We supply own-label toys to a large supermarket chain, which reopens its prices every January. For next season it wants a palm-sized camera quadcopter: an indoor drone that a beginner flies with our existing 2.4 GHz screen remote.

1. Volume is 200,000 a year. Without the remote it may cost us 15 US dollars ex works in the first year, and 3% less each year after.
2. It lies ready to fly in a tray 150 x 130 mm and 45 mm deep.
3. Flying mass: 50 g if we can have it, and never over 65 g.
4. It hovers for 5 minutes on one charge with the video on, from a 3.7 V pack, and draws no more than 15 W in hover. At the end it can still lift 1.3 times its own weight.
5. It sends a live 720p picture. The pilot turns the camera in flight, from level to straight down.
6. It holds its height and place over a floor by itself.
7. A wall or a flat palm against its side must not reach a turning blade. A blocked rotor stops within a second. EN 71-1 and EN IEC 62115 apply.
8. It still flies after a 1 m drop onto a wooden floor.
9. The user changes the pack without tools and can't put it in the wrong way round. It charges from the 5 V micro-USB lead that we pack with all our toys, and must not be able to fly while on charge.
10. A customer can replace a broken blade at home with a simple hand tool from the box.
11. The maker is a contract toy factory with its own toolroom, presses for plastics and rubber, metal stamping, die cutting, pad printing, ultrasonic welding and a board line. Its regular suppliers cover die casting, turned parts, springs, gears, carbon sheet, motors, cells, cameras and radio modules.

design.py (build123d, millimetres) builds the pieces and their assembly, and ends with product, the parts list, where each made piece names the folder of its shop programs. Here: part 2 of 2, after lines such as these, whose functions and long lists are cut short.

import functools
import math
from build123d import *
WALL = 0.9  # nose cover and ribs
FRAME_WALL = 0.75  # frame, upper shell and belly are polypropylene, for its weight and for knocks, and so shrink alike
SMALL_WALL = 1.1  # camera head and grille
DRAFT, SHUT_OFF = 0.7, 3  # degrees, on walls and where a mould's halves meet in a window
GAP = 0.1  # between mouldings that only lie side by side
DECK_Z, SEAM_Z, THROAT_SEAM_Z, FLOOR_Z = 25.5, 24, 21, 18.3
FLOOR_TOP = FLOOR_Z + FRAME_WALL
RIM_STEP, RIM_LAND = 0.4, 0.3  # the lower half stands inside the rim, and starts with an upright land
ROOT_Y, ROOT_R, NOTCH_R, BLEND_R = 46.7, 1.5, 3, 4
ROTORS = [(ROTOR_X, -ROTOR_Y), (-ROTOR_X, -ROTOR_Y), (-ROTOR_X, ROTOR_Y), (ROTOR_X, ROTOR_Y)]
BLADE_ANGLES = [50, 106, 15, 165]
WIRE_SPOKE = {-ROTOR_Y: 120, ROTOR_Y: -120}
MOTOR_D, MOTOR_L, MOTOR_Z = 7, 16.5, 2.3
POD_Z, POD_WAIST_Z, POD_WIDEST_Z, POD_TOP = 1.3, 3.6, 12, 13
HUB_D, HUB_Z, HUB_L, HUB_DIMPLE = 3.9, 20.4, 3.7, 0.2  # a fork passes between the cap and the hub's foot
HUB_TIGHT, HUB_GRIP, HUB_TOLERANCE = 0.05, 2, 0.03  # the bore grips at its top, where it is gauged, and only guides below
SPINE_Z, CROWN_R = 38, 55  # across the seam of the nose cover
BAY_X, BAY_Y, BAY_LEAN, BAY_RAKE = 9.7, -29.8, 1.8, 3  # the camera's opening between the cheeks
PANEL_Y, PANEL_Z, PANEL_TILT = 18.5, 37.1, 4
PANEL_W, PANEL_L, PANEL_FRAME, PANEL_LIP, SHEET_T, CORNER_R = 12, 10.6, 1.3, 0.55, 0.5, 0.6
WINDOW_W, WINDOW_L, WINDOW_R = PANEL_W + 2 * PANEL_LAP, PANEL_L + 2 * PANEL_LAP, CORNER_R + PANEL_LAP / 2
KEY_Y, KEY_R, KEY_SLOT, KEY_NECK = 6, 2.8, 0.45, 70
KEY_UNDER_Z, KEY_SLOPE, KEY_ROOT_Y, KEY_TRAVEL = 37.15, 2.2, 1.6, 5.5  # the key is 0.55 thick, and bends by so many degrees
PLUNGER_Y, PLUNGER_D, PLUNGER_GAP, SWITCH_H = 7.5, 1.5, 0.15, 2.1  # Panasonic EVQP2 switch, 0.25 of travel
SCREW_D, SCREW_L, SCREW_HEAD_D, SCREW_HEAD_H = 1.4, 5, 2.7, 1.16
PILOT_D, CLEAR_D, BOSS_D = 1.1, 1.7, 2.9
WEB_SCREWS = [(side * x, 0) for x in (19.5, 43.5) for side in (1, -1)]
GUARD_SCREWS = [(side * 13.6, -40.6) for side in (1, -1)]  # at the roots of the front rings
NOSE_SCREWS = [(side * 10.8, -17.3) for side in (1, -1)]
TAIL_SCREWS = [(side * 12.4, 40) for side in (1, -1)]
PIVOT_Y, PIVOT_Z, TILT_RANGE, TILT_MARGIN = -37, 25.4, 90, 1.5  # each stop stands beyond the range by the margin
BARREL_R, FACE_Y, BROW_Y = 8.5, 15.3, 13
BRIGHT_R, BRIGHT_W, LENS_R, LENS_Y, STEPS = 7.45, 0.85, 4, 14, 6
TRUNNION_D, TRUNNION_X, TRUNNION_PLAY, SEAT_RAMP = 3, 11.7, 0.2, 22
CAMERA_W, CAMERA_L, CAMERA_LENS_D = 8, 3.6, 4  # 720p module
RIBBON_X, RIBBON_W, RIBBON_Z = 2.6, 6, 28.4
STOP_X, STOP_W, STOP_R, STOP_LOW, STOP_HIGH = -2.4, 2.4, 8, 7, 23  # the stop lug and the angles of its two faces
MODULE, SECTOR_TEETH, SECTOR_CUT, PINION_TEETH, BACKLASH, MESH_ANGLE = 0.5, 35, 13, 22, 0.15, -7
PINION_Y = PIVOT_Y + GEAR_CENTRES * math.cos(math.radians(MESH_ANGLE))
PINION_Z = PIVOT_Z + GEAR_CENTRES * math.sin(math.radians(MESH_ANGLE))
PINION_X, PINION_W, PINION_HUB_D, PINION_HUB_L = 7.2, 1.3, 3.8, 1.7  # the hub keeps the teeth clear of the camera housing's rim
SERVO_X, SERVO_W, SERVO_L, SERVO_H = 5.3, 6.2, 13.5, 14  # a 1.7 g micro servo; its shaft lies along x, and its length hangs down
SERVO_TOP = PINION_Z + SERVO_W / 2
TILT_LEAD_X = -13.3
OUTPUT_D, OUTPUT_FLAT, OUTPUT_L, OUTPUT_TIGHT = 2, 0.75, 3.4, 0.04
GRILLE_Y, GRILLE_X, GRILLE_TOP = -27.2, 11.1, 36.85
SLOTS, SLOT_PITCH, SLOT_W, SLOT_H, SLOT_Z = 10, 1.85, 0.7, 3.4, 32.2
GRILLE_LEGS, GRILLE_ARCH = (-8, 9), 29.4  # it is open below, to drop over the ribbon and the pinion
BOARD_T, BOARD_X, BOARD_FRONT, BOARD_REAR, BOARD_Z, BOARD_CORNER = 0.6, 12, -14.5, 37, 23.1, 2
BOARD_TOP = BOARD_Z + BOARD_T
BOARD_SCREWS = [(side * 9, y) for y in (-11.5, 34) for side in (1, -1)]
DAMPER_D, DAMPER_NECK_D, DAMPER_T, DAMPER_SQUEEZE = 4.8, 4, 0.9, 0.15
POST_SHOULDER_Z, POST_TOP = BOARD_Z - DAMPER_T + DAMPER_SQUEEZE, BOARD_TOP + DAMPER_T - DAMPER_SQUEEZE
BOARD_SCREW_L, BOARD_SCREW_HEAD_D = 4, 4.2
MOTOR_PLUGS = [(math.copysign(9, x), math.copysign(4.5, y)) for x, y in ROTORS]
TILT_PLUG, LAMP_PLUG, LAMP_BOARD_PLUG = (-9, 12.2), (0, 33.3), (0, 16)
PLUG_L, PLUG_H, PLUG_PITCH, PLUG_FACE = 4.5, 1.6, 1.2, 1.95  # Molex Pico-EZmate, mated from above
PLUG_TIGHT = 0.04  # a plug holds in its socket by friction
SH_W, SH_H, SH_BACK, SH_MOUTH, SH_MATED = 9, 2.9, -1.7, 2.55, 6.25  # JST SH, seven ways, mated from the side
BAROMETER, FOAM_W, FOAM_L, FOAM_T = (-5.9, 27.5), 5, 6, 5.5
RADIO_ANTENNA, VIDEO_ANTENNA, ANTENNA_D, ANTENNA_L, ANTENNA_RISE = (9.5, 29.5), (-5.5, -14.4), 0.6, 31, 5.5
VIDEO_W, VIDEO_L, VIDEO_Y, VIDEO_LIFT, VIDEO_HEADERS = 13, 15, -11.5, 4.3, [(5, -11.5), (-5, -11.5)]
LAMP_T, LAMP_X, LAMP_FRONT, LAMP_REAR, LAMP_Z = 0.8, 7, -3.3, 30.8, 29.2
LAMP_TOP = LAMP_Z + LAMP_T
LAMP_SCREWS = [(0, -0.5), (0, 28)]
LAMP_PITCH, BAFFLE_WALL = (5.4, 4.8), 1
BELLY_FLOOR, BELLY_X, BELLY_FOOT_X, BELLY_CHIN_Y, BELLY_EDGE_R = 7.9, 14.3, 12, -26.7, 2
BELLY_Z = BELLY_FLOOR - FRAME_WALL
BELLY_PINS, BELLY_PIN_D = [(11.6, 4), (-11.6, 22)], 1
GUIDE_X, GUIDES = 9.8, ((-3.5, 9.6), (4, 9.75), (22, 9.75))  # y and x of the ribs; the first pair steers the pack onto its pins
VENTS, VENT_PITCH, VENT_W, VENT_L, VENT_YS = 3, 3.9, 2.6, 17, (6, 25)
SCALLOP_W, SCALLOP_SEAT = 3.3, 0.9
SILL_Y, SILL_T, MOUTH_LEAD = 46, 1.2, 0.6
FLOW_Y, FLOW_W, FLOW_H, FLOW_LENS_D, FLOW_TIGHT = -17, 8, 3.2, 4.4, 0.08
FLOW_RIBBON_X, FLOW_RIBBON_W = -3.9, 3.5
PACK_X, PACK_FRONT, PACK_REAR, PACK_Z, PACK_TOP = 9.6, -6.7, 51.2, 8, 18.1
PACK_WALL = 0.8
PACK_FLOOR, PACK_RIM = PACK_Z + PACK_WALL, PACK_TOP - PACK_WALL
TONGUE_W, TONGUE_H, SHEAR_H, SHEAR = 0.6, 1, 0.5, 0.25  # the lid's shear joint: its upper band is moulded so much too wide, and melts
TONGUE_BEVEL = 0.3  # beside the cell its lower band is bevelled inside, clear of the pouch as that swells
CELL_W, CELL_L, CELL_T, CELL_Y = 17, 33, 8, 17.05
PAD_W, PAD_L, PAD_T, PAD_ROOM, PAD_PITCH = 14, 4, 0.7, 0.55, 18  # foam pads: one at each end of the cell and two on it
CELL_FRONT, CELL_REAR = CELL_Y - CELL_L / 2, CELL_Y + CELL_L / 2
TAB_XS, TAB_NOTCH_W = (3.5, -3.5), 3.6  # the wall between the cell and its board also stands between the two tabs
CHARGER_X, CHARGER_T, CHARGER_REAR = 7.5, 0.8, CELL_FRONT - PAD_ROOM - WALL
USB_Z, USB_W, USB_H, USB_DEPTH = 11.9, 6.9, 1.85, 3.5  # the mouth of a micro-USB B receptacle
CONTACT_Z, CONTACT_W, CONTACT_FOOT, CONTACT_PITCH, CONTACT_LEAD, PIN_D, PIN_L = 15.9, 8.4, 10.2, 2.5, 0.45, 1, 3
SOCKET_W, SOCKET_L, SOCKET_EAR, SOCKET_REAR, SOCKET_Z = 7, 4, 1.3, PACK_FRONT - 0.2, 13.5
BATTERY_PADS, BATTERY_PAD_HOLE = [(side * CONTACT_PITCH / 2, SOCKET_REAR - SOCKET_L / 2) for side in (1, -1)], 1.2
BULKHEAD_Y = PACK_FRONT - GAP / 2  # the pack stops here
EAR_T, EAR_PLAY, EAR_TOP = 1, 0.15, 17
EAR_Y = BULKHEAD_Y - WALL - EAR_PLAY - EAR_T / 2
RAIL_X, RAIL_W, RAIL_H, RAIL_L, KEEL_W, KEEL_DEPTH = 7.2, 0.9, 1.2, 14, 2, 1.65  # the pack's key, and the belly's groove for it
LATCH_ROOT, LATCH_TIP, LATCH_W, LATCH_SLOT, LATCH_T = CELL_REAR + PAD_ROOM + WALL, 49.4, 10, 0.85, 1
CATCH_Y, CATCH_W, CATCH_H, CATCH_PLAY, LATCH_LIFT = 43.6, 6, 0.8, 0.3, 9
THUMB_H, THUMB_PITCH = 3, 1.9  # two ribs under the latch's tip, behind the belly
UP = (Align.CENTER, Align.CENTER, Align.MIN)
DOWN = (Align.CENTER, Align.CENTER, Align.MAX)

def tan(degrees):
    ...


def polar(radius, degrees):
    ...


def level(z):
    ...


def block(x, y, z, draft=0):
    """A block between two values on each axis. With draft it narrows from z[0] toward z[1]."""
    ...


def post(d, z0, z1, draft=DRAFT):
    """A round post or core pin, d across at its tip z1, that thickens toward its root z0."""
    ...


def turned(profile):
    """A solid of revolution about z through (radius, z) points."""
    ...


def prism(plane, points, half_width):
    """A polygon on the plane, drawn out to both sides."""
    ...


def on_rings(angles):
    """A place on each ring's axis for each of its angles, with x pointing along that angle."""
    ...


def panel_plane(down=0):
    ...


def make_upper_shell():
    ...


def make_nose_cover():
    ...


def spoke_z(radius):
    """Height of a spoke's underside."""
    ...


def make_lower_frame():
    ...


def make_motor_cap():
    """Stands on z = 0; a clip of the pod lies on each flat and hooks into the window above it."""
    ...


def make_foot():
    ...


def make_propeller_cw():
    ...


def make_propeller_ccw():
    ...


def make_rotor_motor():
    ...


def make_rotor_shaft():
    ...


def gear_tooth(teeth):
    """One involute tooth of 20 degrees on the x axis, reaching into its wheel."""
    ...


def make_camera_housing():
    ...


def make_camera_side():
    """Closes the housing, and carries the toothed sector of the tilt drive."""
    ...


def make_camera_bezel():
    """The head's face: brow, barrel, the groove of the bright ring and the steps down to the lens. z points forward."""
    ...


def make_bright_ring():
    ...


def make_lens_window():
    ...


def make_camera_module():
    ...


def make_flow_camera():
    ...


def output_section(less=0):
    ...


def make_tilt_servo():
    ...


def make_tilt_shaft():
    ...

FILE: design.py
@functools.cache
def make_tilt_pinion():
    with BuildPart() as pinion:
        with BuildSketch():
            Circle(MODULE * (PINION_TEETH / 2 - 1.25))
            with PolarLocations(0, PINION_TEETH, start_angle=180 / PINION_TEETH):
                add(gear_tooth(PINION_TEETH))
        extrude(amount=PINION_W)
        Cylinder(PINION_HUB_D / 2, PINION_HUB_L, align=DOWN)
        extrude(output_section(OUTPUT_TIGHT), amount=OUTPUT_L, both=True, mode=Mode.SUBTRACT)
        add(turned([(2, PINION_W), (2.1, 1), (3.9, 1), (4, PINION_W)]), mode=Mode.SUBTRACT)
        lead_in = OUTPUT_D / 2 + 0.2
        add(turned([(0, -PINION_HUB_L), (lead_in, -PINION_HUB_L), (0, lead_in - PINION_HUB_L)]), mode=Mode.SUBTRACT)
    return pinion.part


@functools.cache
def make_grille():
    """The black wall behind the head. It stands on z = 0, which faces forward, and holds the servo down."""
    (left, right), arch = GRILLE_LEGS, STOP_X - STOP_W / 2 - 2 * GAP
    with BuildPart() as grille:
        with BuildSketch():
            with Locations((0, FLOOR_TOP)):
                Rectangle(2 * GRILLE_X, GRILLE_TOP - FLOOR_TOP, align=(Align.CENTER, Align.MIN))
            with Locations((0, GRILLE_TOP - CROWN_R + 5)):
                Circle(CROWN_R - 5, mode=Mode.INTERSECT)
            with Locations((0, SLOT_Z)):
                with GridLocations(SLOT_PITCH, 0, SLOTS, 1):
                    SlotOverall(SLOT_H, SLOT_W, rotation=90, mode=Mode.SUBTRACT)
            Polygon((left, FLOOR_Z), (right, FLOOR_Z), (right, GRILLE_ARCH), (arch, GRILLE_ARCH), (arch, SEAM_Z), (left, SEAM_Z), align=None, mode=Mode.SUBTRACT)
        extrude(amount=-SMALL_WALL)
        for side in (1, -1):
            add(block((side * (BAY_X + 0.05), side * (GRILLE_X - 0.1)), (SEAM_Z + 0.3, GRILLE_TOP - 1.6), (0, GRILLE_Y - BAY_Y - 0.15), 1))
        shelf = SERVO_TOP + GAP / 2
        add(block((SERVO_X - SERVO_H, arch - GAP), (shelf - 0.02, shelf + SMALL_WALL), (-SMALL_WALL, GRILLE_Y - PINION_Y - 0.5), DRAFT))
    return grille.part


# Status panel

def make_status_window():
    with BuildPart() as window:
        with BuildSketch():
            RectangleRounded(WINDOW_W, WINDOW_L, WINDOW_R)
        extrude(amount=SHEET_T)
    return window.part


def lamp_wells():
    pitch = [(size - BAFFLE_WALL) / 2 for size in (WINDOW_W, WINDOW_L)]
    half = [(step - BAFFLE_WALL) / 2 for step in pitch]
    with BuildPart() as part:
        with Locations((0, PANEL_Y)):
            with GridLocations(*pitch, 2, 2):
                add(block((-half[0], half[0]), (-half[1], half[1]), (LAMP_TOP, PANEL_Z), DRAFT))
    return part.part


@functools.cache
def make_light_baffle():
    """Four wells that keep the lamps apart. It stands on the lamp board and holds the window up against the shell's lip.."""
    with BuildPart() as baffle:
        with BuildSketch(level(LAMP_TOP)):
            with Locations((0, PANEL_Y)):
                RectangleRounded(WINDOW_W + GAP, WINDOW_L + GAP, 1)
        extrude(amount=PANEL_Z - LAMP_TOP, taper=DRAFT)
        split(bisect_by=panel_plane(PANEL_LIP + SHEET_T + 0.03), keep=Keep.BOTTOM)
        add(lamp_wells(), mode=Mode.SUBTRACT)
    return baffle.part


# Boards and what stands on them

def bare_board(half_width, front, rear, thickness, holes):
    with BuildPart() as board:
        with BuildSketch():
            with Locations((0, (front + rear) / 2)):
                RectangleRounded(2 * half_width, rear - front, BOARD_CORNER)
            for places, d in holes:
                with Locations(*places):
                    Circle(d / 2, mode=Mode.SUBTRACT)
        extrude(amount=thickness)
    return board.part


def make_flight_board():
    return bare_board(BOARD_X, BOARD_FRONT, BOARD_REAR, BOARD_T, [(BOARD_SCREWS, DAMPER_NECK_D), (BATTERY_PADS, BATTERY_PAD_HOLE)])


def make_lamp_board():
    return bare_board(LAMP_X, LAMP_FRONT, LAMP_REAR, LAMP_T, [(LAMP_SCREWS, CLEAR_D)])


@functools.cache
def make_damper():
    """A grommet in the flight board, whose underside is z = 0. The screw stops on the post inside it."""
    bore, neck, rim = BOSS_D / 2, DAMPER_NECK_D / 2, DAMPER_D / 2
    top = BOARD_T + DAMPER_T
    return turned([(bore, -DAMPER_T), (rim - 0.1, -DAMPER_T), (rim, 0), (neck, 0), (neck, BOARD_T), (rim, BOARD_T), (neck + 0.1, top), (bore, top)])


def make_barometer_foam():
    """Stuck under the lamp board by its top. Its bare, open-celled foot presses on the barometer, and keeps draught and light off."""
    with BuildPart() as foam:
        with BuildSketch():
            RectangleRounded(FOAM_W, FOAM_L, CORNER_R)
        extrude(amount=FOAM_T)
    return foam.part


def flat_plug(ways, tight=PLUG_TIGHT):
    """A Pico-EZmate plug as it sits in its socket, keyed by a notch; the leads leave along x."""
    half = (ways * PLUG_PITCH + 0.6 + tight) / 2
    with BuildPart() as plug:
        add(block((PLUG_FACE - 3.7, PLUG_FACE), (-half, half), (0.25, PLUG_H)))
        add(block((-PLUG_L / 2, -1.2), (half - 0.7, half), (0, PLUG_H)), mode=Mode.SUBTRACT)
    return plug.part


def flat_socket(ways):
    half = (ways * PLUG_PITCH + 1.8) / 2
    with BuildPart() as socket:
        add(block((-PLUG_L / 2, PLUG_L / 2), (-half, half), (0, PLUG_H - 0.2)))
        add(flat_plug(ways, 0), mode=Mode.SUBTRACT)
        add(block((PLUG_FACE, PLUG_L), (0.7 - half, half - 0.7), (0.6, PLUG_H)), mode=Mode.SUBTRACT)
    return socket.part


def make_motor_connector():
    return flat_socket(2)


def make_motor_plug():
    return flat_plug(2)


def make_servo_connector():
    return flat_socket(3)


def make_servo_plug():
    return flat_plug(3)


def side_plug(tight):
    """A JST SH plug as it sits in its socket, keyed by a rib; the leads leave along x."""
    half = (SH_W - 1 + tight) / 2
    with BuildPart() as plug:
        add(block((SH_MOUTH - 3, SH_MOUTH), (-half, half), (0.6, SH_H - 0.4)))
        add(block((SH_MOUTH - 3, SH_MOUTH), (1.5, 2.2), (0.3, 0.6)))
        add(block((SH_MOUTH, SH_BACK + SH_MATED), (-SH_W / 2, SH_W / 2), (GAP, SH_H)))
    return plug.part


def make_lamp_plug():
    return side_plug(PLUG_TIGHT)


def make_lamp_connector():
    with BuildPart() as socket:
        add(block((SH_BACK, SH_MOUTH), (-SH_W / 2, SH_W / 2), (0, SH_H)))
        add(side_plug(0), mode=Mode.SUBTRACT)
    return socket.part


def make_video_module():
    """Stands on two pin headers on the flight board's top face, z = 0."""
    deck = VIDEO_LIFT + BOARD_T
    with BuildPart() as module:
        with Locations((0, VIDEO_Y, VIDEO_LIFT)):
            Box(VIDEO_W, VIDEO_L, BOARD_T, align=UP)
        with Locations(*VIDEO_HEADERS):
            Box(1.6, 4, VIDEO_LIFT, align=UP)
        with Locations((0, VIDEO_Y + 2.5, deck)):
            Box(11, 8.5, 1.3, align=UP)  # shield
        for x, width in ((RIBBON_X, RIBBON_W), (FLOW_RIBBON_X, FLOW_RIBBON_W)):  # the sockets of both ribbons, latched from above
            with Locations((x, VIDEO_Y - VIDEO_L / 2 + 1.8, deck)):
                Box(width + 1.4, 3.2, 1, align=UP)
    return module.part


def make_antenna():
    bend = 1.5
    with BuildPart() as wire:
        with BuildLine(Plane.XZ):
            FilletPolyline((0, 0), (0, ANTENNA_RISE), (ANTENNA_L - ANTENNA_RISE, ANTENNA_RISE), radius=bend)
        with BuildSketch():
            Circle(ANTENNA_D / 2)
        sweep()
    return wire.part


def pan_screw(length, washer_d=0):
    head, shank = SCREW_HEAD_D / 2, SCREW_D / 2
    with BuildPart() as screw:
        add(turned([(0, -length), (0.15, -length), (shank, 1.12 - length), (shank, 0), (head, 0), (head, 0.67), (0.95, SCREW_HEAD_H), (0, SCREW_HEAD_H)]))
        if washer_d:
            Cylinder(washer_d / 2, 0.3, align=UP)
        with Locations((0, 0, SCREW_HEAD_H)):
            with PolarLocations(0, 2, angular_range=180):
                Box(1.4, 0.35, 0.6, align=DOWN, mode=Mode.SUBTRACT)
    return screw.part


def make_screw():
    return pan_screw(SCREW_L)


def make_board_screw():
    return pan_screw(BOARD_SCREW_L, BOARD_SCREW_HEAD_D)


# Belly cover and battery

@functools.cache
def belly_skin(inset=0):
    share = inset / (FLOOR_Z - BELLY_Z)
    rear = ROOT_Y - RIM_STEP
    stations = ((FLOOR_Z, BELLY_X, GRILLE_Y, rear),
                (BELLY_Z + inset, BELLY_FOOT_X + (BELLY_X - BELLY_FOOT_X) * share, BELLY_CHIN_Y + (GRILLE_Y - BELLY_CHIN_Y) * share, rear - 0.4))
    with BuildPart() as part:
        for z, half_width, front, back in stations:
            with BuildSketch(level(z)):
                with Locations((0, (front + back + 0.05 * inset) / 2)):
                    RectangleRounded(2 * (half_width - 1.03 * inset), back - front - 2.1 * inset, 2.6 - inset)
        loft(ruled=True)
        fillet(part.faces().sort_by(Axis.Z)[0].edges(), BELLY_EDGE_R - inset)
    return part.part


def scallop(grow):
    """A screw's recess in the belly's flank, open toward +x."""
    with BuildPart() as part:
        top = FLOOR_Z - SCALLOP_SEAT + grow * SCALLOP_SEAT / FRAME_WALL
        with BuildSketch(level(BELLY_Z - 1)):
            with Locations((3, 0)):
                SlotCenterToCenter(6, SCALLOP_W + 2 * (grow + (top - BELLY_Z + 1) * tan(DRAFT)))
        extrude(amount=top - BELLY_Z + 1, taper=DRAFT)
    return part.part


def scallop_places():
    return [Location((x, y, 0), (0, 0, 0 if x > 0 else 180)) for x, y in NOSE_SCREWS + TAIL_SCREWS]


def keel(grow=0):
    """The groove for the pack's rail, or with grow its outside."""
    half, top = KEEL_W / 2 + grow, BELLY_FLOOR + GAP - grow / 2
    return block((RAIL_X - half, RAIL_X + half), (PACK_FRONT - grow, SILL_Y + (0 if grow else 2)), (top, BELLY_FLOOR - KEEL_DEPTH - grow), DRAFT)


@functools.cache
def make_belly_cover():
    beside_socket, ear_front, foot = SOCKET_W / 2 + EAR_PLAY, EAR_Y - EAR_T / 2 - EAR_PLAY, BELLY_FLOOR - 0.1
    with BuildPart() as room:
        add(belly_skin(FRAME_WALL))
        with Locations(*scallop_places()):
            add(scallop(FRAME_WALL), mode=Mode.SUBTRACT)
        for side in (1, -1):
            for y, x in GUIDES:  # ribs that guide the battery
                add(block((side * x, side * (BELLY_X + 1)), (y - 0.6, y + 0.6), (foot, FLOOR_Z), 0.6), mode=Mode.SUBTRACT)
            # A bulkhead stops the pack; each ear of the socket drops between it and a rib, and both are flared for it
            with BuildPart(mode=Mode.SUBTRACT):
                add(block((side * beside_socket, side * (BELLY_X + 1)), (BULKHEAD_Y - WALL, BULKHEAD_Y), (foot, EAR_TOP), 0.5))
                add(block((side * beside_socket, side * (beside_socket + WALL)), (ear_front - 2.2, ear_front), (foot, EAR_TOP), 0.5))
                add(prism(Plane.YZ, [(EAR_Y, EAR_TOP - 2.2), (EAR_Y + 1.2, EAR_TOP + 0.1), (EAR_Y - 1.2, EAR_TOP + 0.1)], SOCKET_W / 2 + SOCKET_EAR + 0.5), mode=Mode.SUBTRACT)
        for x in (SERVO_X - SERVO_H + 0.6, SERVO_X - 1.5):  # the servo stands on two ribs
            add(block((x, x + WALL), (GRILLE_Y, PINION_Y - 0.3), (foot, SERVO_TOP - SERVO_L), DRAFT), mode=Mode.SUBTRACT)
        with Locations((0, FLOW_Y, BELLY_FLOOR)):  # pocket of the flow camera
            with PolarLocations((FLOW_W - FLOW_TIGHT) / 2, 4):
                add(prism(Plane.XZ, [(0, -0.1), (FRAME_WALL, -0.1), (FRAME_WALL, 2.8), (0.35, 2.8), (0, 2.2)], 2.5), mode=Mode.SUBTRACT)
    with BuildPart() as belly:
        add(belly_skin())
        add(room.part, mode=Mode.SUBTRACT)
        with Locations(*scallop_places()):
            add(scallop(0), mode=Mode.SUBTRACT)
            add(post(CLEAR_D, FLOOR_Z, FLOOR_Z - 2, 0), mode=Mode.SUBTRACT)
        add(battery_mouth(), mode=Mode.SUBTRACT)
        # The sill that the latch catches on, with its lead-in, and the groove for the pack's rail
        add(block((-GUIDE_X - 0.3, GUIDE_X + 0.3), (CATCH_Y + CATCH_PLAY, SILL_Y), (BELLY_FLOOR, BELLY_FLOOR - SILL_T)))
        add(keel(FRAME_WALL))
        add(keel(), mode=Mode.SUBTRACT)
        add(sill_lead_in(), mode=Mode.SUBTRACT)
        with Locations(*BELLY_PINS):
            add(post(BELLY_PIN_D, FLOOR_Z, FLOOR_TOP, 2))
        with BuildSketch(level(BELLY_Z - 1)):
            with Locations((0, FLOW_Y)):
                Circle(FLOW_LENS_D / 2 + 0.2)
            with Locations(*[(0, y) for y in VENT_YS]):
                with GridLocations(VENT_PITCH, 0, VENTS, 1):
                    SlotOverall(VENT_L, VENT_W, rotation=90)
            with Locations((0, CATCH_Y + CATCH_PLAY)):  # the latch's barb drops in here
                RectangleRounded(CATCH_W + 1.4, 4.4, 0.4, align=(Align.CENTER, Align.MAX))
        extrude(amount=1 + FRAME_WALL, mode=Mode.SUBTRACT)
    return belly.part


def battery_mouth():
    return block((-GUIDE_X - 0.5, GUIDE_X + 0.5), (CATCH_Y - 2, PACK_REAR), (FLOOR_Z + 1, BELLY_FLOOR), SHUT_OFF)


def sill_lead_in():
    return prism(Plane.YZ, [(SILL_Y - 1, BELLY_FLOOR), (SILL_Y + 1, BELLY_FLOOR), (SILL_Y + 1, BELLY_FLOOR - 2 * MOUTH_LEAD)], GUIDE_X - 0.15)


def contact_notch():
    half = (CONTACT_W + GAP) / 2 + (PACK_RIM - CONTACT_FOOT) * tan(SHUT_OFF)
    return block((-half, half), (PACK_FRONT - 1, PACK_FRONT + 2), (PACK_RIM, CONTACT_FOOT), SHUT_OFF)


def pack_plan(inset):
    with BuildSketch() as plan:
        with Locations((0, (PACK_FRONT + PACK_REAR) / 2)):
            RectangleRounded(2 * (PACK_X - inset), PACK_REAR - PACK_FRONT - 2 * inset, max(1.5 - inset, 0.2))
    return plan.sketch


def pack_body(inset):
    with BuildPart() as part:
        with BuildSketch(level(PACK_RIM)):
            add(pack_plan(inset))
        extrude(amount=PACK_Z + inset - PACK_RIM, taper=DRAFT)
    return part.part


def nose_chamfer(z, way, size):
    """Takes the pack's front edge at that height off; way points into the pack."""
    return prism(Plane.YZ, [(PACK_FRONT - size, z), (PACK_FRONT + size + GAP, z), (PACK_FRONT - size, z + way * 2 * size)], PACK_X + 1)


@functools.cache
def make_battery_case():
    inner, top = PACK_X - 0.5, PACK_RIM - TONGUE_H - GAP
    with BuildPart() as case:
        add(pack_body(0))
        add(pack_body(PACK_WALL), mode=Mode.SUBTRACT)
        add(contact_notch(), mode=Mode.SUBTRACT)
        add(nose_chamfer(PACK_Z, 1, MOUTH_LEAD), mode=Mode.SUBTRACT)
        # A wall at each end of the cell; the front one is notched for the tabs, and makes a slot for the protection board with two ribs
        add(block((-inner, inner), (LATCH_ROOT - WALL, LATCH_ROOT), (PACK_FLOOR, top), 0.5))
        add(block((-inner, inner), (CHARGER_REAR, CELL_FRONT - PAD_ROOM), (PACK_FLOOR, top), 0.5))
        with Locations(*[(x, 0) for x in TAB_XS]):
            add(block((-TAB_NOTCH_W / 2, TAB_NOTCH_W / 2), (CHARGER_REAR - 0.5, CELL_FRONT + 0.5), (PACK_RIM, PACK_FLOOR + PAD_L + 0.3), DRAFT), mode=Mode.SUBTRACT)
        for side in (1, -1):
            rib = CHARGER_REAR - CHARGER_T - GAP / 2
            add(block((side * (CHARGER_X - 2), side * inner), (rib - WALL, rib), (PACK_FLOOR, top), 0.5))
        # The rail that keys it
        with BuildSketch(level(PACK_Z)):
            with Locations((RAIL_X, PACK_FRONT + MOUTH_LEAD + GAP)):
                Polygon((-0.2, 0), (0.2, 0), (RAIL_W / 2, 1), (RAIL_W / 2, RAIL_L), (-RAIL_W / 2, RAIL_L), (-RAIL_W / 2, 1), align=None)
        extrude(amount=-RAIL_H)
        # The latch: a tongue of the floor behind the cell's room, with a barb and two thumb ribs under it
        with BuildSketch(level(PACK_Z)):
            with Locations((0, LATCH_ROOT + GAP)):
                Rectangle(LATCH_W + 2 * LATCH_SLOT, LATCH_TIP + LATCH_SLOT - LATCH_ROOT - GAP, align=(Align.CENTER, Align.MIN))
                Rectangle(LATCH_W, LATCH_TIP - LATCH_ROOT - GAP, align=(Align.CENTER, Align.MIN), mode=Mode.SUBTRACT)
        extrude(amount=PACK_WALL, mode=Mode.SUBTRACT)
        add(block((-LATCH_W / 2, LATCH_W / 2), (LATCH_ROOT - 0.4, LATCH_TIP), (PACK_FLOOR, PACK_Z + LATCH_T)))
        add(prism(Plane.YZ, [(CATCH_Y - 3.5, PACK_Z), (CATCH_Y - 1, PACK_Z - CATCH_H), (CATCH_Y, PACK_Z - CATCH_H), (CATCH_Y, PACK_Z)], CATCH_W / 2))
        for y in (LATCH_TIP, LATCH_TIP - THUMB_PITCH):
            add(block((-LATCH_W / 2, LATCH_W / 2), (y - WALL, y), (PACK_Z, PACK_Z - THUMB_H), DRAFT))
    return case.part


def battery_lid(shear):
    """A tongue runs round inside the case's rim. Its lower band pilots it; its upper band is the shear joint of the ultrasonic weld, whose melt runs down."""
    melt = shear * SHEAR_H / (TONGUE_W - GAP / 2)
    stop_z = PACK_Z + LATCH_T + (LATCH_TIP - LATCH_ROOT - 0.7) * tan(LATCH_LIFT)
    with BuildPart() as lid:
        with BuildSketch(level(PACK_RIM)):
            add(pack_plan(0))
        extrude(amount=PACK_WALL)
        for outer, depth in ((PACK_WALL + GAP / 2, TONGUE_H - melt), (PACK_WALL - shear, SHEAR_H)):
            with BuildSketch(level(PACK_RIM)):
                add(pack_plan(outer))
                add(pack_plan(PACK_WALL + TONGUE_W), mode=Mode.SUBTRACT)
                with Locations((0, PACK_FRONT)):
                    Rectangle(CONTACT_W + 0.6, 4, mode=Mode.SUBTRACT)
            extrude(amount=-depth)
        inside = PACK_X - PACK_WALL - TONGUE_W
        bevel = [(inside, PACK_RIM - SHEAR_H), (inside + TONGUE_BEVEL, PACK_RIM - TONGUE_H)]
        add(prism(Plane.XZ.offset(-CELL_Y), [*bevel, *[(-x, z) for x, z in bevel[::-1]]], CELL_L / 2 + PAD_ROOM), mode=Mode.SUBTRACT)
        add(nose_chamfer(PACK_TOP, -1, MOUTH_LEAD - 0.2), mode=Mode.SUBTRACT)
        add(block((-CATCH_W / 2, CATCH_W / 2), (LATCH_TIP - 1.4, LATCH_TIP - 0.5), (PACK_RIM, stop_z), DRAFT))  # stops the latch
    return lid.part


@functools.cache
def make_battery_lid():
    return battery_lid(0)


def make_cell():
    with BuildPart() as cell:
        Box(CELL_W, CELL_L, CELL_T, align=UP)
        fillet(cell.edges().filter_by(Axis.Y), 1.5)
    return cell.part


def make_cell_pad():
    with BuildPart() as pad:
        with BuildSketch():
            RectangleRounded(PAD_W, PAD_L, CORNER_R)
        extrude(amount=PAD_T)
    return pad.part


def at_contacts():
    """The places of both pins on the socket's face, with z pointing to the rear."""
    return [Location((side * CONTACT_PITCH / 2, SOCKET_REAR, CONTACT_Z), (-90, 0, 0)) for side in (1, -1)]


def make_protection_board():
    """The cell's protection and charge circuit. Its block carries the two contacts and, under them, the charging socket."""
    face, mouth, bore = CHARGER_REAR - CHARGER_T, PACK_FRONT - SOCKET_REAR, PIN_D / 2 + 0.01
    with BuildPart() as board:
        add(block((-CHARGER_X, CHARGER_X), (face, CHARGER_REAR), (PACK_FLOOR, PACK_RIM - 0.05)))
        add(block((-CONTACT_W / 2, CONTACT_W / 2), (PACK_FRONT, face), (CONTACT_FOOT, PACK_RIM - 0.05)))
        with Locations(*at_contacts()):
            add(turned([(0, mouth), (bore + CONTACT_LEAD, mouth), (bore, mouth + CONTACT_LEAD), (bore, PIN_L + 0.4), (0, PIN_L + 0.4)]), mode=Mode.SUBTRACT)
        with BuildSketch(Plane.XZ.offset(-PACK_FRONT)):
            with Locations((0, USB_Z)):
                mouth_plan = Rectangle(USB_W, USB_H)
                chamfer(mouth_plan.vertices().group_by(Axis.Y)[0], 0.75)
                Rectangle(5, 0.6, mode=Mode.SUBTRACT)
            with Locations((CONTACT_W / 2 - 1, CONTACT_Z)):  # charge lamp
                Circle(0.4)
        extrude(amount=-USB_DEPTH, mode=Mode.SUBTRACT)
    return board.part


def make_battery_socket():
    """Hangs under the flight board by two solder tails. Its ears pass the push and pull of the pack to the belly."""
    pin = PIN_D / 2
    with BuildPart() as socket:
        add(block((-SOCKET_W / 2, SOCKET_W / 2), (SOCKET_REAR - SOCKET_L, SOCKET_REAR), (SOCKET_Z, BOARD_Z)))
        add(block((-SOCKET_W / 2 - SOCKET_EAR, SOCKET_W / 2 + SOCKET_EAR), (EAR_Y - EAR_T / 2, EAR_Y + EAR_T / 2), (SOCKET_Z, EAR_TOP)))
        chamfer(socket.faces().sort_by(Axis.Z)[0].edges(), 0.3)
        with Locations(*at_contacts()):
            add(turned([(0, 0), (pin, 0), (pin, PIN_L - 0.4), (pin - 0.3, PIN_L), (0, PIN_L)]))
        with Locations(*BATTERY_PADS):
            add(post(PIN_D, BOARD_Z, BOARD_TOP + 0.8, 0))
    return socket.part


def motor_leads(x, y, plug, colours):
    """A rotor motor's two leads, plus first: up the pod, along the groove of the heavy spoke and across the web to their plug."""
    out = math.copysign(1, x)
    angle = WIRE_SPOKE[y] if x > 0 else 180 - WIRE_SPOKE[y]
    along, across, up = Vector(*polar(1, angle)), Vector(*polar(1, angle + 90)), Vector(0, 0, 1)
    slope = along + up * (spoke_z(1) - spoke_z(0))
    leads = []
    for side, colour in zip((1, -1), colours):
        origin = Vector(x, y) + across * side * 0.25
        lane = plug[1] - side * out * 0.6
        way = [(origin + along * (MOTOR_D / 2 - 0.1) + up * 2.9, along + up * 0.4), (origin + along * 4.8 + up * 5.6, up), (origin + along * 4.7 + up * 9, up),
               *[(origin + along * r + up * (spoke_z(r) + 0.9), slope) for r in (6, 14, 22.5)],
               (origin + along * 25.5 + up * (FLOOR_TOP + 0.6), along + up * 0.25),
               (Vector(out * 22.5, lane * 0.9, FLOOR_TOP + 1.8), Vector(-out, 0, 0.3)),
               (Vector(plug[0] + out * PLUG_FACE, lane, BOARD_TOP + 1), Vector(-out, 0, 0))]
        leads.append({"d": 0.5, "finish": f"{colour} plastic", "through": [["frame", list(p), list(d.normalized())] for p, d in way]})
    return leads


def lead(d, finish, *way):
    return {"d": d, "finish": finish, "through": [list(p) if len(p) == 3 else ["frame", *p] for p in way]}


if __name__ == "__main__":
    at_pivot = Pos(0, PIVOT_Y, PIVOT_Z)
    at_face = at_pivot * Rot(90, 0, 0)
    at_servo = Location(Plane((SERVO_X, PINION_Y, PINION_Z), x_dir=(0, 1, 0), z_dir=(1, 0, 0)))
    at_output = at_servo * Rot(0, 0, MESH_ANGLE)

    from_below = Rot(180, 0, 0)
    cap, foot, motor, shaft, screw = make_motor_cap(), make_foot(), make_rotor_motor(), make_rotor_shaft(), make_screw()
    damper, antenna, motor_connector, lamp_connector = make_damper(), make_antenna(), make_motor_connector(), make_lamp_connector()
    board_screw, motor_plug, lamp_plug, pad = make_board_screw(), make_motor_plug(), make_lamp_plug(), make_cell_pad()
    at_plugs = [Location((x, y, BOARD_TOP), (0, 0, 0 if x > 0 else 180)) for x, y in [*MOTOR_PLUGS, TILT_PLUG]]
    at_lamp_plugs = [Location((*LAMP_PLUG, BOARD_TOP), (0, 0, 90)), Location((*LAMP_BOARD_PLUG, LAMP_Z), (0, 0, 90)) * from_below]
    at_pads = [*[Location((0, y, PACK_FLOOR + PAD_L / 2 + 0.2), (turn, 0, 0)) for y, turn in ((CELL_FRONT, 90), (CELL_REAR, -90))],
               *[Pos(0, CELL_Y + way * PAD_PITCH / 2, PACK_FLOOR + CELL_T) for way in (-1, 1)]]
    at_hubs = [Location((x, y, HUB_Z), (0, 0, a)) for (x, y), a in zip(ROTORS, BLADE_ANGLES)]
    assembly = Compound(children=[
        Location() * make_lower_frame(),  # Lower frame-1
        Location() * make_upper_shell(),  # Upper shell-1
        Location() * make_nose_cover(),  # Nose cover-1
        Location() * make_belly_cover(),  # Belly cover-1
        Pos(0, GRILLE_Y, 0) * Rot(90, 0, 0) * make_grille(),  # Grille-1
        *[Pos(x, y, 0) * foot for x, y in ROTORS],  # Foot
        *[Pos(x, y, MOTOR_Z) * motor for x, y in ROTORS],  # Rotor motor
        *[Pos(x, y, MOTOR_Z) * shaft for x, y in ROTORS],  # Rotor shaft
        *[place * Pos(0, 0, POD_TOP) * cap for place in on_rings(WIRE_SPOKE)],  # Motor cap
        *[place * make_propeller_cw() for place in at_hubs[0::2]],  # Propeller CW
        *[place * make_propeller_ccw() for place in at_hubs[1::2]],  # Propeller CCW
        at_pivot * make_camera_housing(),  # Camera housing-1
        at_pivot * make_camera_side(),  # Camera side-1
        at_face * make_camera_bezel(),  # Camera bezel-1
        at_face * Pos(0, 0, FACE_Y - SHEET_T) * make_bright_ring(),  # Bright ring-1
        at_face * Pos(0, 0, LENS_Y) * make_lens_window(),  # Lens window-1
        at_face * Pos(0, 0, LENS_Y - SMALL_WALL) * make_camera_module(),  # Camera module-1
        at_servo * make_tilt_servo(),  # Tilt servo-1
        at_output * make_tilt_shaft(),  # Tilt shaft-1
        at_output * Pos(0, 0, PINION_X - SERVO_X) * make_tilt_pinion(),  # Tilt pinion-1
        Location(panel_plane(PANEL_LIP + SHEET_T)) * make_status_window(),  # Status window-1
        Location() * make_light_baffle(),  # Light baffle-1
        Pos(0, 0, LAMP_Z) * make_lamp_board(),  # Lamp board-1
        Pos(0, 0, BOARD_Z) * make_flight_board(),  # Flight board-1
        *[Pos(x, y, BOARD_Z) * damper for x, y in BOARD_SCREWS],  # Damper
        Pos(*BAROMETER, LAMP_Z - FOAM_T) * make_barometer_foam(),  # Barometer foam-1
        *[place * motor_connector for place in at_plugs[:4]],  # Motor connector
        *[place * motor_plug for place in at_plugs[:4]],  # Motor plug
        at_plugs[4] * make_servo_connector(),  # Servo connector-1
        at_plugs[4] * make_servo_plug(),  # Servo plug-1
        *[place * lamp_connector for place in at_lamp_plugs],  # Lamp connector
        *[place * lamp_plug for place in at_lamp_plugs],  # Lamp plug
        Pos(0, 0, BOARD_TOP) * make_video_module(),  # Video module-1
        Location((*RADIO_ANTENNA, BOARD_TOP), (0, 0, -90)) * antenna,  # Antenna-1
        Location((*VIDEO_ANTENNA, BOARD_TOP + VIDEO_LIFT + BOARD_T), (0, 0, 100)) * antenna,  # Antenna-2
        Pos(0, FLOW_Y, BELLY_FLOOR) * from_below * make_flow_camera(),  # Flow camera-1
        Location() * make_battery_socket(),  # Battery socket-1
        Location() * make_battery_case(),  # Battery case-1
        Location() * make_battery_lid(),  # Battery lid-1
        Pos(0, CELL_Y, PACK_FLOOR) * make_cell(),  # Cell-1
        *[place * pad for place in at_pads],  # Cell pad
        Location() * make_protection_board(),  # Protection board-1
        *[Pos(x, y, POST_TOP) * board_screw for x, y in BOARD_SCREWS],  # Board screw
        *[Pos(x, y, LAMP_Z) * from_below * screw for x, y in LAMP_SCREWS],  # Screw
        *[Pos(x, y, FLOOR_Z) * from_below * screw for x, y in WEB_SCREWS + GUARD_SCREWS],  # Screw
        *[Pos(x, y, FLOOR_Z - SCALLOP_SEAT) * from_below * screw for x, y in NOSE_SCREWS + TAIL_SCREWS],  # Screw
    ])

    def copies(name, *numbers):
        return [f"{name}-{n}" for n in numbers]

    def made(name, material, finish):
        return {name: {"folder": name.lower().replace(" ", "_"), "material": material, "finish": finish}}

    GREY, BLACK, CHARCOAL = "#8f939a plastic", "#161618 plastic", "#45464a plastic"
    ROTOR_MOTOR = "coreless brushed DC motor 716, 7 x 16.5 mm, 3.7 V, 1.75 A, 55000 rpm"
    TILT_SERVO = "1.7 g micro servo with potentiometer, 180 degrees, 3.7 V, 0.15 A, 0.007 N m, 0.1 s for 60 degrees"
    ROTOR_NAMES = ["front left rotor", "front right rotor", "rear right rotor", "rear left rotor"]
    PROPELLERS = ["Propeller CW-1", "Propeller CCW-1", "Propeller CW-2", "Propeller CCW-2"]
    FOUR = (1, 2, 3, 4)
    above, below = [0, 0, 1], [0, 0, -1]
    video_deck, ribbon_mouth = BOARD_TOP + VIDEO_LIFT + BOARD_T, VIDEO_Y - VIDEO_L / 2 + 0.2
    product = {
        "name": "Mini camera quadcopter drone (toy)",
        "yearly": 200000,
        "pieces": {
            **made("Lower frame", "PP", GREY), **made("Upper shell", "PP", GREY), **made("Nose cover", "ABS", GREY),
            **made("Belly cover", "PP", GREY), **made("Motor cap", "ABS", GREY), **made("Grille", "ABS", BLACK),
            **made("Foot", "rubber", "black rubber"), **made("Damper", "silicone", "black rubber"),
            **made("Propeller CW", "PA6", CHARCOAL), **made("Propeller CCW", "PA6", CHARCOAL),
            **made("Camera housing", "ABS", BLACK), **made("Camera side", "ABS", BLACK), **made("Camera bezel", "ABS", BLACK),
            **made("Bright ring", "aluminium 5052-H32", "aluminium"), **made("Lens window", "PC", "#1d4030 clear"),
            **made("Tilt pinion", "acetal (POM)", "white plastic"),
            **made("Status window", "PC", "#36383c clear"), **made("Light baffle", "ABS", BLACK),
            **made("Lamp board", "FR4", "black"), **made("Flight board", "FR4", "black"), **made("Barometer foam", "foam", "black foam"),
            **made("Battery case", "PP", GREY), **made("Cell pad", "foam", "black foam"),
            "Battery lid": {"folder": "battery_lid", "material": "PP", "finish": GREY, "set": True},  # drawn as welded, with its shear band melted
            "Rotor motor": {"bought": ROTOR_MOTOR, "material": "steel", "finish": "nickel", "grams": 2.6},
            "Rotor shaft": {"bought": ROTOR_MOTOR, "material": "steel", "finish": "stainless steel", "grams": 0.1},
            "Tilt servo": {"bought": TILT_SERVO, "finish": "black plastic", "grams": 1.6},
            "Tilt shaft": {"bought": TILT_SERVO, "material": "steel", "finish": "stainless steel", "grams": 0.1},
            "Camera module": {"bought": "720p camera module 8 x 8 with ribbon, 0.2 W", "finish": "black plastic", "grams": 0.3},
            "Flow camera": {"bought": "VGA optical-flow camera module 8 x 8 with ribbon, 0.1 W", "finish": "black plastic", "grams": 0.25},
            "Video module": {"bought": "2.4 GHz Wi-Fi video module, 720p, two camera inputs, 3.7 V 1 W", "finish": "tin", "grams": 0.9},
            "Antenna": {"bought": "2.4 GHz quarter-wave wire antenna, 31 mm", "material": "copper", "finish": "grey plastic", "grams": 0.04},
            "Motor connector": {"bought": "Molex Pico-EZmate 2-way socket, 3 A", "finish": "black plastic", "grams": 0.025},
            "Motor plug": {"bought": "Molex Pico-EZmate 2-way keyed plug, 3 A", "finish": "black plastic", "grams": 0.015},
            "Servo connector": {"bought": "Molex Pico-EZmate 3-way socket, 2 A", "finish": "black plastic", "grams": 0.03},
            "Servo plug": {"bought": "Molex Pico-EZmate 3-way keyed plug, 2 A", "finish": "black plastic", "grams": 0.02},
            "Lamp connector": {"bought": "JST SH 7-way socket SM07B-SRSS-TB, 1 A", "finish": "white plastic", "grams": 0.08},
            "Lamp plug": {"bought": "JST SH 7-way keyed plug SHR-07V-S-B, 1 A", "finish": "white plastic", "grams": 0.04},
            "Battery socket": {"bought": "2-pin right-angle battery connector for a board, 2.5 pitch, 9 A", "finish": "black plastic", "grams": 0.4},
            "Cell": {"bought": "lithium-polymer pouch cell 801733, 3.7 V 0.35 Ah 25C", "finish": "aluminium", "grams": 8.7},
            "Protection board": {"bought": "1S protection board 9 A with NTC thermistor, 0.35 A charger, micro-USB socket, charge lamp and 2-way contact block",
                                 "finish": "green plastic", "grams": 0.7},
            "Screw": {"bought": "TAPPING 1.4x5"},
            "Board screw": {"bought": "washer-head tapping screw 1.4 x 4", "material": "steel", "finish": "zinc steel",
                            "threads": [{"male": True, "d": SCREW_D, "pitch": -0.45, "from": [0, 0, 0], "to": [0, 0, -BOARD_SCREW_L]}]},
        },
        "bodies": {
            "frame": ["Lower frame-1"],
            **{name: [f"Rotor shaft-{n}", blades] for n, name, blades in zip(FOUR, ROTOR_NAMES, PROPELLERS)},
            "camera head": ["Camera housing-1", "Camera side-1", "Camera bezel-1", "Bright ring-1", "Lens window-1", "Camera module-1"],
            "tilt output": ["Tilt shaft-1", "Tilt pinion-1"],
            "battery": ["Battery case-1", "Battery lid-1", "Cell-1", *copies("Cell pad", *FOUR), "Protection board-1"],
        },
        "joins": [
            *[[f"Foot-{n}", "Lower frame-1", "snap"] for n in FOUR],
            *[[f"Rotor motor-{n}", "Lower frame-1", "press"] for n in FOUR],
            *[[f"Motor cap-{n}", "Lower frame-1", "snap"] for n in FOUR],
            *[[blades, f"Rotor shaft-{n}", "press"] for n, blades in zip(FOUR, PROPELLERS)],
            *[[f"Damper-{n}", "Flight board-1", "snap"] for n in FOUR],  # buttoned into their holes
            ["Upper shell-1", "Lower frame-1", "press"],
            ["Tilt pinion-1", "Tilt shaft-1", "press"],
            ["Camera side-1", "Camera housing-1", "glue"], ["Camera bezel-1", "Camera housing-1", "glue"],
            *[[name, "Camera bezel-1", "glue"] for name in ("Bright ring-1", "Lens window-1", "Camera module-1")],
            ["Flow camera-1", "Belly cover-1", "press"], ["Barometer foam-1", "Lamp board-1", "glue"],
            *[[name, "Flight board-1", "solder"] for name in (*copies("Motor connector", *FOUR), "Servo connector-1", "Lamp connector-1",
                                                              "Battery socket-1", "Video module-1", "Antenna-1")],
            ["Lamp connector-2", "Lamp board-1", "solder"], ["Antenna-2", "Video module-1", "solder"],
            *[[f"{kind} plug-{n}", f"{kind} connector-{n}", "press"] for kind, numbers in (("Motor", FOUR), ("Servo", (1,)), ("Lamp", (1, 2))) for n in numbers],
            *[[name, "Cell-1", "glue"] for name in copies("Cell pad", *FOUR)],
            ["Battery lid-1", "Battery case-1", "weld"],  # ultrasonic, by the lid's shear joint
        ],
        "joints": [
            *[{"name": name, "type": "hinge", "on": "frame", "moves": name, "at": [x, y, HUB_Z], "axis": above} for name, (x, y) in zip(ROTOR_NAMES, ROTORS)],
            {"name": "camera tilt", "type": "hinge", "on": "frame", "moves": "camera head", "at": [0, PIVOT_Y, PIVOT_Z], "axis": [1, 0, 0], "range": [-TILT_MARGIN, TILT_RANGE + TILT_MARGIN]},
            {"name": "tilt output", "type": "hinge", "on": "frame", "moves": "tilt output", "at": [SERVO_X, PINION_Y, PINION_Z], "axis": [1, 0, 0]},
            {"name": "battery slide", "type": "slide", "on": "frame", "moves": "battery", "at": [0, PACK_FRONT, PACK_Z], "axis": [0, 1, 0],
             "range": [0, PACK_REAR - PACK_FRONT + 1], "comes_out": True, "after": {"battery latch": LATCH_LIFT}, "holds_by": ["Battery case-1", "Belly cover-1"]},
        ],
        "stops": [
            *[{"joint": "camera tilt", "at": angle, "between": ["Camera housing-1", "Lower frame-1"]} for angle in (-TILT_MARGIN, TILT_RANGE + TILT_MARGIN)],
            {"joint": "battery slide", "at": 0, "between": ["Battery case-1", "Belly cover-1"]},
            {"joint": "battery latch", "at": LATCH_LIFT, "between": ["battery latch", "Battery lid-1"]},
        ],
        "limbs": [
            {"name": "power key", "of": "Upper shell-1", "box": [[-1.6, KEY_Y - KEY_R, LAMP_TOP + SWITCH_H], [1.6, KEY_Y + KEY_R - KEY_SLOT, SPINE_Z]],
             "at": [0, KEY_Y - KEY_R, KEY_UNDER_Z + 0.4], "axis": [-1, 0, 0], "range": [0, KEY_TRAVEL]},
            {"name": "battery latch", "of": "Battery case-1",
             "box": [[-LATCH_W / 2 - 0.3, LATCH_ROOT + GAP, PACK_Z - THUMB_H - GAP], [LATCH_W / 2 + 0.3, LATCH_TIP + 0.3, PACK_Z + LATCH_T + GAP]],
             "at": [0, LATCH_ROOT + GAP, PACK_Z + LATCH_T / 2], "axis": [1, 0, 0], "range": [0, LATCH_LIFT]},
        ],
        "couples": [{"follows": "tilt output", "drive": "camera tilt", "ratio": -SECTOR_TEETH / PINION_TEETH, "between": ["Tilt pinion-1", "Camera side-1"]}],
        "drives": [
            # The speed is the motor's own, without load; it gives 0.63 mN m an ampere. Hover asks 0.57 mN m at 30,500 rpm, and full throttle
            # lifts 1.8 times the weight on a full cell, 1.6 on a half one and 1.5 on a spent one, with 0.075 ohm in the pack and its contacts
            *[{"joint": name, "by": [f"Rotor motor-{n}", f"Rotor shaft-{n}"], "rated": 0.0006, "peak": 0.001, "speed": 55000 * 6} for n, name in zip(FOUR, ROTOR_NAMES)],
            # The servo turns 143 of its 180 degrees; the controller ramps its set angle at this speed, and ends it short of the stops
            {"joint": "camera tilt", "by": ["Tilt servo-1", "Tilt shaft-1"], "rated": 0.004, "peak": 0.008, "speed": 45},
        ],
        "balances": True,
        # The press fit alone drives and holds each propeller
        "tolerances": {name: {"datums": [[HUB_D / 3, 0, 0]],
                              "features": [{"at": [0, 0, HUB_L - HUB_DIMPLE - HUB_GRIP / 2], "size": [-HUB_TOLERANCE, HUB_TOLERANCE]}]}
                       for name in ("Propeller CW", "Propeller CCW")},
        # Cell rail, 3.0 to 4.2 V, 3.3 A in hover and 7.5 A at most: cell, protection board, battery socket J1 under the flight board, shunt R15.
        #   The pack is charged outside the aircraft, at 5 V and 0.35 A, through the micro-USB socket in its nose.
        #   Rotor motors, 1.75 A each: low-side MOSFETs Q1 to Q4 with flyback diodes, plugs J2 to J5, a pair of leads in each heavy spoke.
        #     All four plugs have plus (red or white) on pin 1 and the switched minus (blue or black) on pin 2; the motor's hand gives its way of turning.
        #   Amplifier U7 reads the shunt: the controller holds the current to 7.5 A, and stops all rotors when it lies 1.5 A over the throttles' for 0.3 s.
        #   On/off controller U5, 7 uA: the power key toggles it through J7, and it switches both rails below.
        # Switched cell rail, 0.45 A, from MOSFET Q5: amplifier U7, and
        #   Tilt servo, 0.15 A, with its own potentiometer and driver: plug J6, three leads along the right flank.
        #   Video module, 0.3 A: on its headers A1; it feeds the camera and the flow camera through their ribbons.
        # 3.3 V rail, 60 mA, from regulator U2: controller U1, inertial chip U3, barometer U4, radio U6 with its antenna,
        #   and through J7 and seven leads the four status lamps.
        # The key drops the 3.3 V rail whatever the controller does, and the gates' pull-downs then stop the rotors; the remote's stop command does so through U1.
        "cables": [
            *[cable for (x, y), plug, colours in zip(ROTORS, MOTOR_PLUGS, [("red", "blue"), ("white", "black")] * 2) for cable in motor_leads(x, y, plug, colours)],
            *[lead(0.4, f"{colour} plastic", ([SERVO_X - SERVO_H, PINION_Y, PINION_Z + 1 + lane / 2], [-1, 0, 0]),
                   ([TILT_LEAD_X, PINION_Y + 3.5, PINION_Z + 1 + lane / 2], [0, 1, 0]), ([TILT_LEAD_X, -12, PINION_Z + 2 + lane / 2], [0, 1, 0]),
                   ([TILT_LEAD_X, TILT_PLUG[1] + lane - 2.2, PINION_Z + 1.2 + lane / 2], [0, 1, 0]), ([TILT_PLUG[0] - PLUG_FACE, TILT_PLUG[1] + lane, BOARD_TOP + 1], [1, 0, 0]))
              for lane, colour in ((-PLUG_PITCH, "white"), (0, "red"), (PLUG_PITCH, "black"))],
            # The cell's tabs are folded up to the board, with slack
            *[lead(0.3, "nickel", ("battery", [x, CELL_FRONT, CONTACT_Z - 2.3], [0, -1, 0.5]), ("battery", [x, CELL_FRONT - 0.7, CONTACT_Z - 1], above),
                   ("battery", [x, CHARGER_REAR, CONTACT_Z + 0.3], [0, -1, 0.5])) for x in TAB_XS],
            # The lamp leads, on a 1 mm pitch, have a loop of slack, to be plugged in with the upper shell lifted
            *[lead(0.5, "white plastic", ([x, LAMP_PLUG[1] + SH_BACK + SH_MATED, BOARD_TOP + SH_H / 2], [0, 1, 0]), ([x, 41.5, BOARD_TOP + 0.3], [0, 1, 0]),
                   ([x, 44.3, BOARD_TOP + 3.3], above), ([x, 39.5, BOARD_TOP + 7], [0, -1, 0]), ([x, LAMP_REAR + 2.2, LAMP_Z - 1.2], [0, -1, -0.4]),
                   ([x, LAMP_SCREWS[1][1], LAMP_Z - 2], [0, -1, 0]), ([x, LAMP_BOARD_PLUG[1] + SH_BACK + SH_MATED, LAMP_Z - SH_H / 2], [0, -1, 0])) for x in range(-3, 4)],
            lead(0.15, "orange plastic", ("camera head", [RIBBON_X, PIVOT_Y - LENS_Y + SMALL_WALL + CAMERA_L, PIVOT_Z], [0, 1, 0]),
                 ("camera head", [RIBBON_X, PIVOT_Y - 5.5, PIVOT_Z + 4], [0, 1, 0]), ("camera head", [RIBBON_X, PIVOT_Y - 1, PIVOT_Z], [0, 1, -0.5]),
                 ([RIBBON_X, GRILLE_Y - 1.5, RIBBON_Z - 0.4], [0, 1, 0.2]), ([RIBBON_X, GRILLE_Y + 1.5, RIBBON_Z], [0, 1, 0.3]),
                 ([RIBBON_X, PINION_Y, RIBBON_Z + 3], [0, 1, 0]), ([RIBBON_X, ribbon_mouth, video_deck + 0.5], [0, 1, 0])),
            lead(0.15, "orange plastic", ([FLOW_RIBBON_X / 2, FLOW_Y, BELLY_FLOOR + FLOW_H], above), ([FLOW_RIBBON_X / 2, FLOW_Y + 3, 15], above),
                 ([FLOW_RIBBON_X * 0.75, FLOW_Y + 0.5, FLOOR_TOP], above), ([FLOW_RIBBON_X, FLOW_Y, BOARD_TOP + 1.5], above),
                 ([FLOW_RIBBON_X, ribbon_mouth - 0.8, SERVO_TOP + 0.5], [0, -1, 0.3]), ([FLOW_RIBBON_X, ribbon_mouth - 2.2, video_deck - 0.2], above),
                 ([FLOW_RIBBON_X, ribbon_mouth, video_deck + 0.5], [0, 1, 0])),
        ],
        "order": [
            # The belly lies in a nest, and all else comes from above; the nest is open for the screws
            {"put": ["Belly cover-1"]},
            {"put": ["Flow camera-1"], "from": above, "travel": 15},
            # Each motor's plug goes ahead of it through the pod's slot and the eye in the floor, and its leads are pressed into the spoke
            {"group": "airframe", "steps": [
                {"put": ["Lower frame-1"]},
                {"put": copies("Foot", *FOUR), "from": below, "travel": 5},
                *[{"put": [f"Rotor motor-{n}", f"Rotor shaft-{n}"], "from": above, "travel": 25} for n in FOUR],
                {"put": copies("Motor cap", *FOUR), "from": above, "travel": 15}]},
            # The flow camera's ribbon stands up through the floor's front window
            {"put": ["@airframe"], "from": above, "travel": 35},
            {"group": "tilt drive", "steps": [{"put": ["Tilt servo-1", "Tilt shaft-1"]}, {"put": ["Tilt pinion-1"], "from": [1, 0, 0], "travel": 5}]},
            {"put": ["@tilt drive"], "from": above, "travel": 20},
            {"group": "face", "steps": [
                {"put": ["Camera bezel-1"]},
                {"put": ["Bright ring-1", "Lens window-1"], "from": [0, -1, 0], "travel": 5},
                {"put": ["Camera module-1"], "from": [0, 1, 0], "travel": 8}]},
            {"group": "head", "steps": [
                {"put": ["Camera housing-1"]},
                {"put": ["Camera side-1"], "from": [1, 0, 0], "travel": 5},
                {"put": ["@face"], "from": [0, -1, 0], "travel": 8}]},
            {"put": ["@head"], "path": [[0, *polar(2, 180 - SEAT_RAMP)], [0, 0, 25]]},
            # The camera's ribbon lies over the servo, and the grille drops over it
            {"put": ["Grille-1"], "from": above, "travel": 20},
            {"group": "electronics", "steps": [
                {"put": ["Flight board-1"]},
                {"put": [*copies("Motor connector", *FOUR), "Servo connector-1", "Lamp connector-1"], "from": above, "travel": 8},
                {"put": ["Battery socket-1"], "from": below, "travel": 5},
                {"put": ["Video module-1", "Antenna-1"], "from": above, "travel": 10},
                {"put": ["Antenna-2"], "from": above, "travel": 8},
                {"put": copies("Damper", *FOUR), "from": below, "travel": 5}]},
            {"put": ["@electronics"], "from": above, "travel": 25},
            {"put": copies("Board screw", *FOUR), "from": above, "travel": 15},
            # With the top open, the plugs go in and both ribbons are latched on top of the video module
            {"put": [*copies("Motor plug", *FOUR), "Servo plug-1"], "path": [[0, 0, 2]]},
            {"put": ["Lamp plug-1"], "from": [0, 1, 0], "travel": 5},
            {"group": "lamps", "steps": [{"put": ["Lamp board-1"]}, {"put": ["Lamp connector-2", "Barometer foam-1"], "from": below, "travel": 8}]},
            {"group": "top", "steps": [
                {"put": ["Upper shell-1"]},
                {"put": ["Status window-1"], "from": below, "travel": 20},
                {"put": ["Light baffle-1"], "from": below, "travel": 20},
                {"put": ["@lamps"], "from": below, "travel": 15},
                {"put": copies("Screw", 1, 2), "from": below, "travel": 18},
                {"put": ["Lamp plug-2"], "path": [[0, 4, 0], [0, 0, -12]]}]},
            {"put": ["@top"], "from": above, "travel": 25},
            {"put": ["Nose cover-1"], "from": above, "travel": 25},
            {"put": copies("Screw", 9, 10, 11, 12), "from": below, "travel": 25},
            {"put": copies("Screw", 3, 4, 5, 6, 7, 8), "from": below, "travel": 25},
            {"put": PROPELLERS, "from": above, "travel": 10},
            {"group": "padded cell", "steps": [
                {"put": ["Cell-1"]},
                {"put": ["Cell pad-1"], "from": [0, -1, 0], "travel": 3},
                {"put": ["Cell pad-2"], "from": [0, 1, 0], "travel": 3},
                {"put": copies("Cell pad", 3, 4), "from": above, "travel": 3}]},
            {"group": "battery", "steps": [
                {"put": ["Battery case-1"]},
                {"put": ["@padded cell"], "from": above, "travel": 12},
                {"put": ["Protection board-1"], "from": above, "travel": 12},  # the tabs are soldered to it from above
                {"put": ["Battery lid-1"], "from": above, "travel": 10}]},
            {"put": ["@battery"], "from": [0, 1, 0], "travel": 70},
        ],
        "show": [
            {"light": True, "seconds": 0.5},
            *[{"move": {**{name: turns * 360 * way for name, way in zip(ROTOR_NAMES, (-1, 1, -1, 1))}, "camera tilt": tilt}, "seconds": seconds, "steady": True}
              for turns, tilt, seconds in ((2, 0, 1), (9, TILT_RANGE, 2), (11, TILT_RANGE, 0.5), (18, 0, 2))],
        ],
        "spec": {"size": [136, 115, None], "grams": 50, "volts": 3.7, "watts": 15, "run_hours": 0.083},
    }
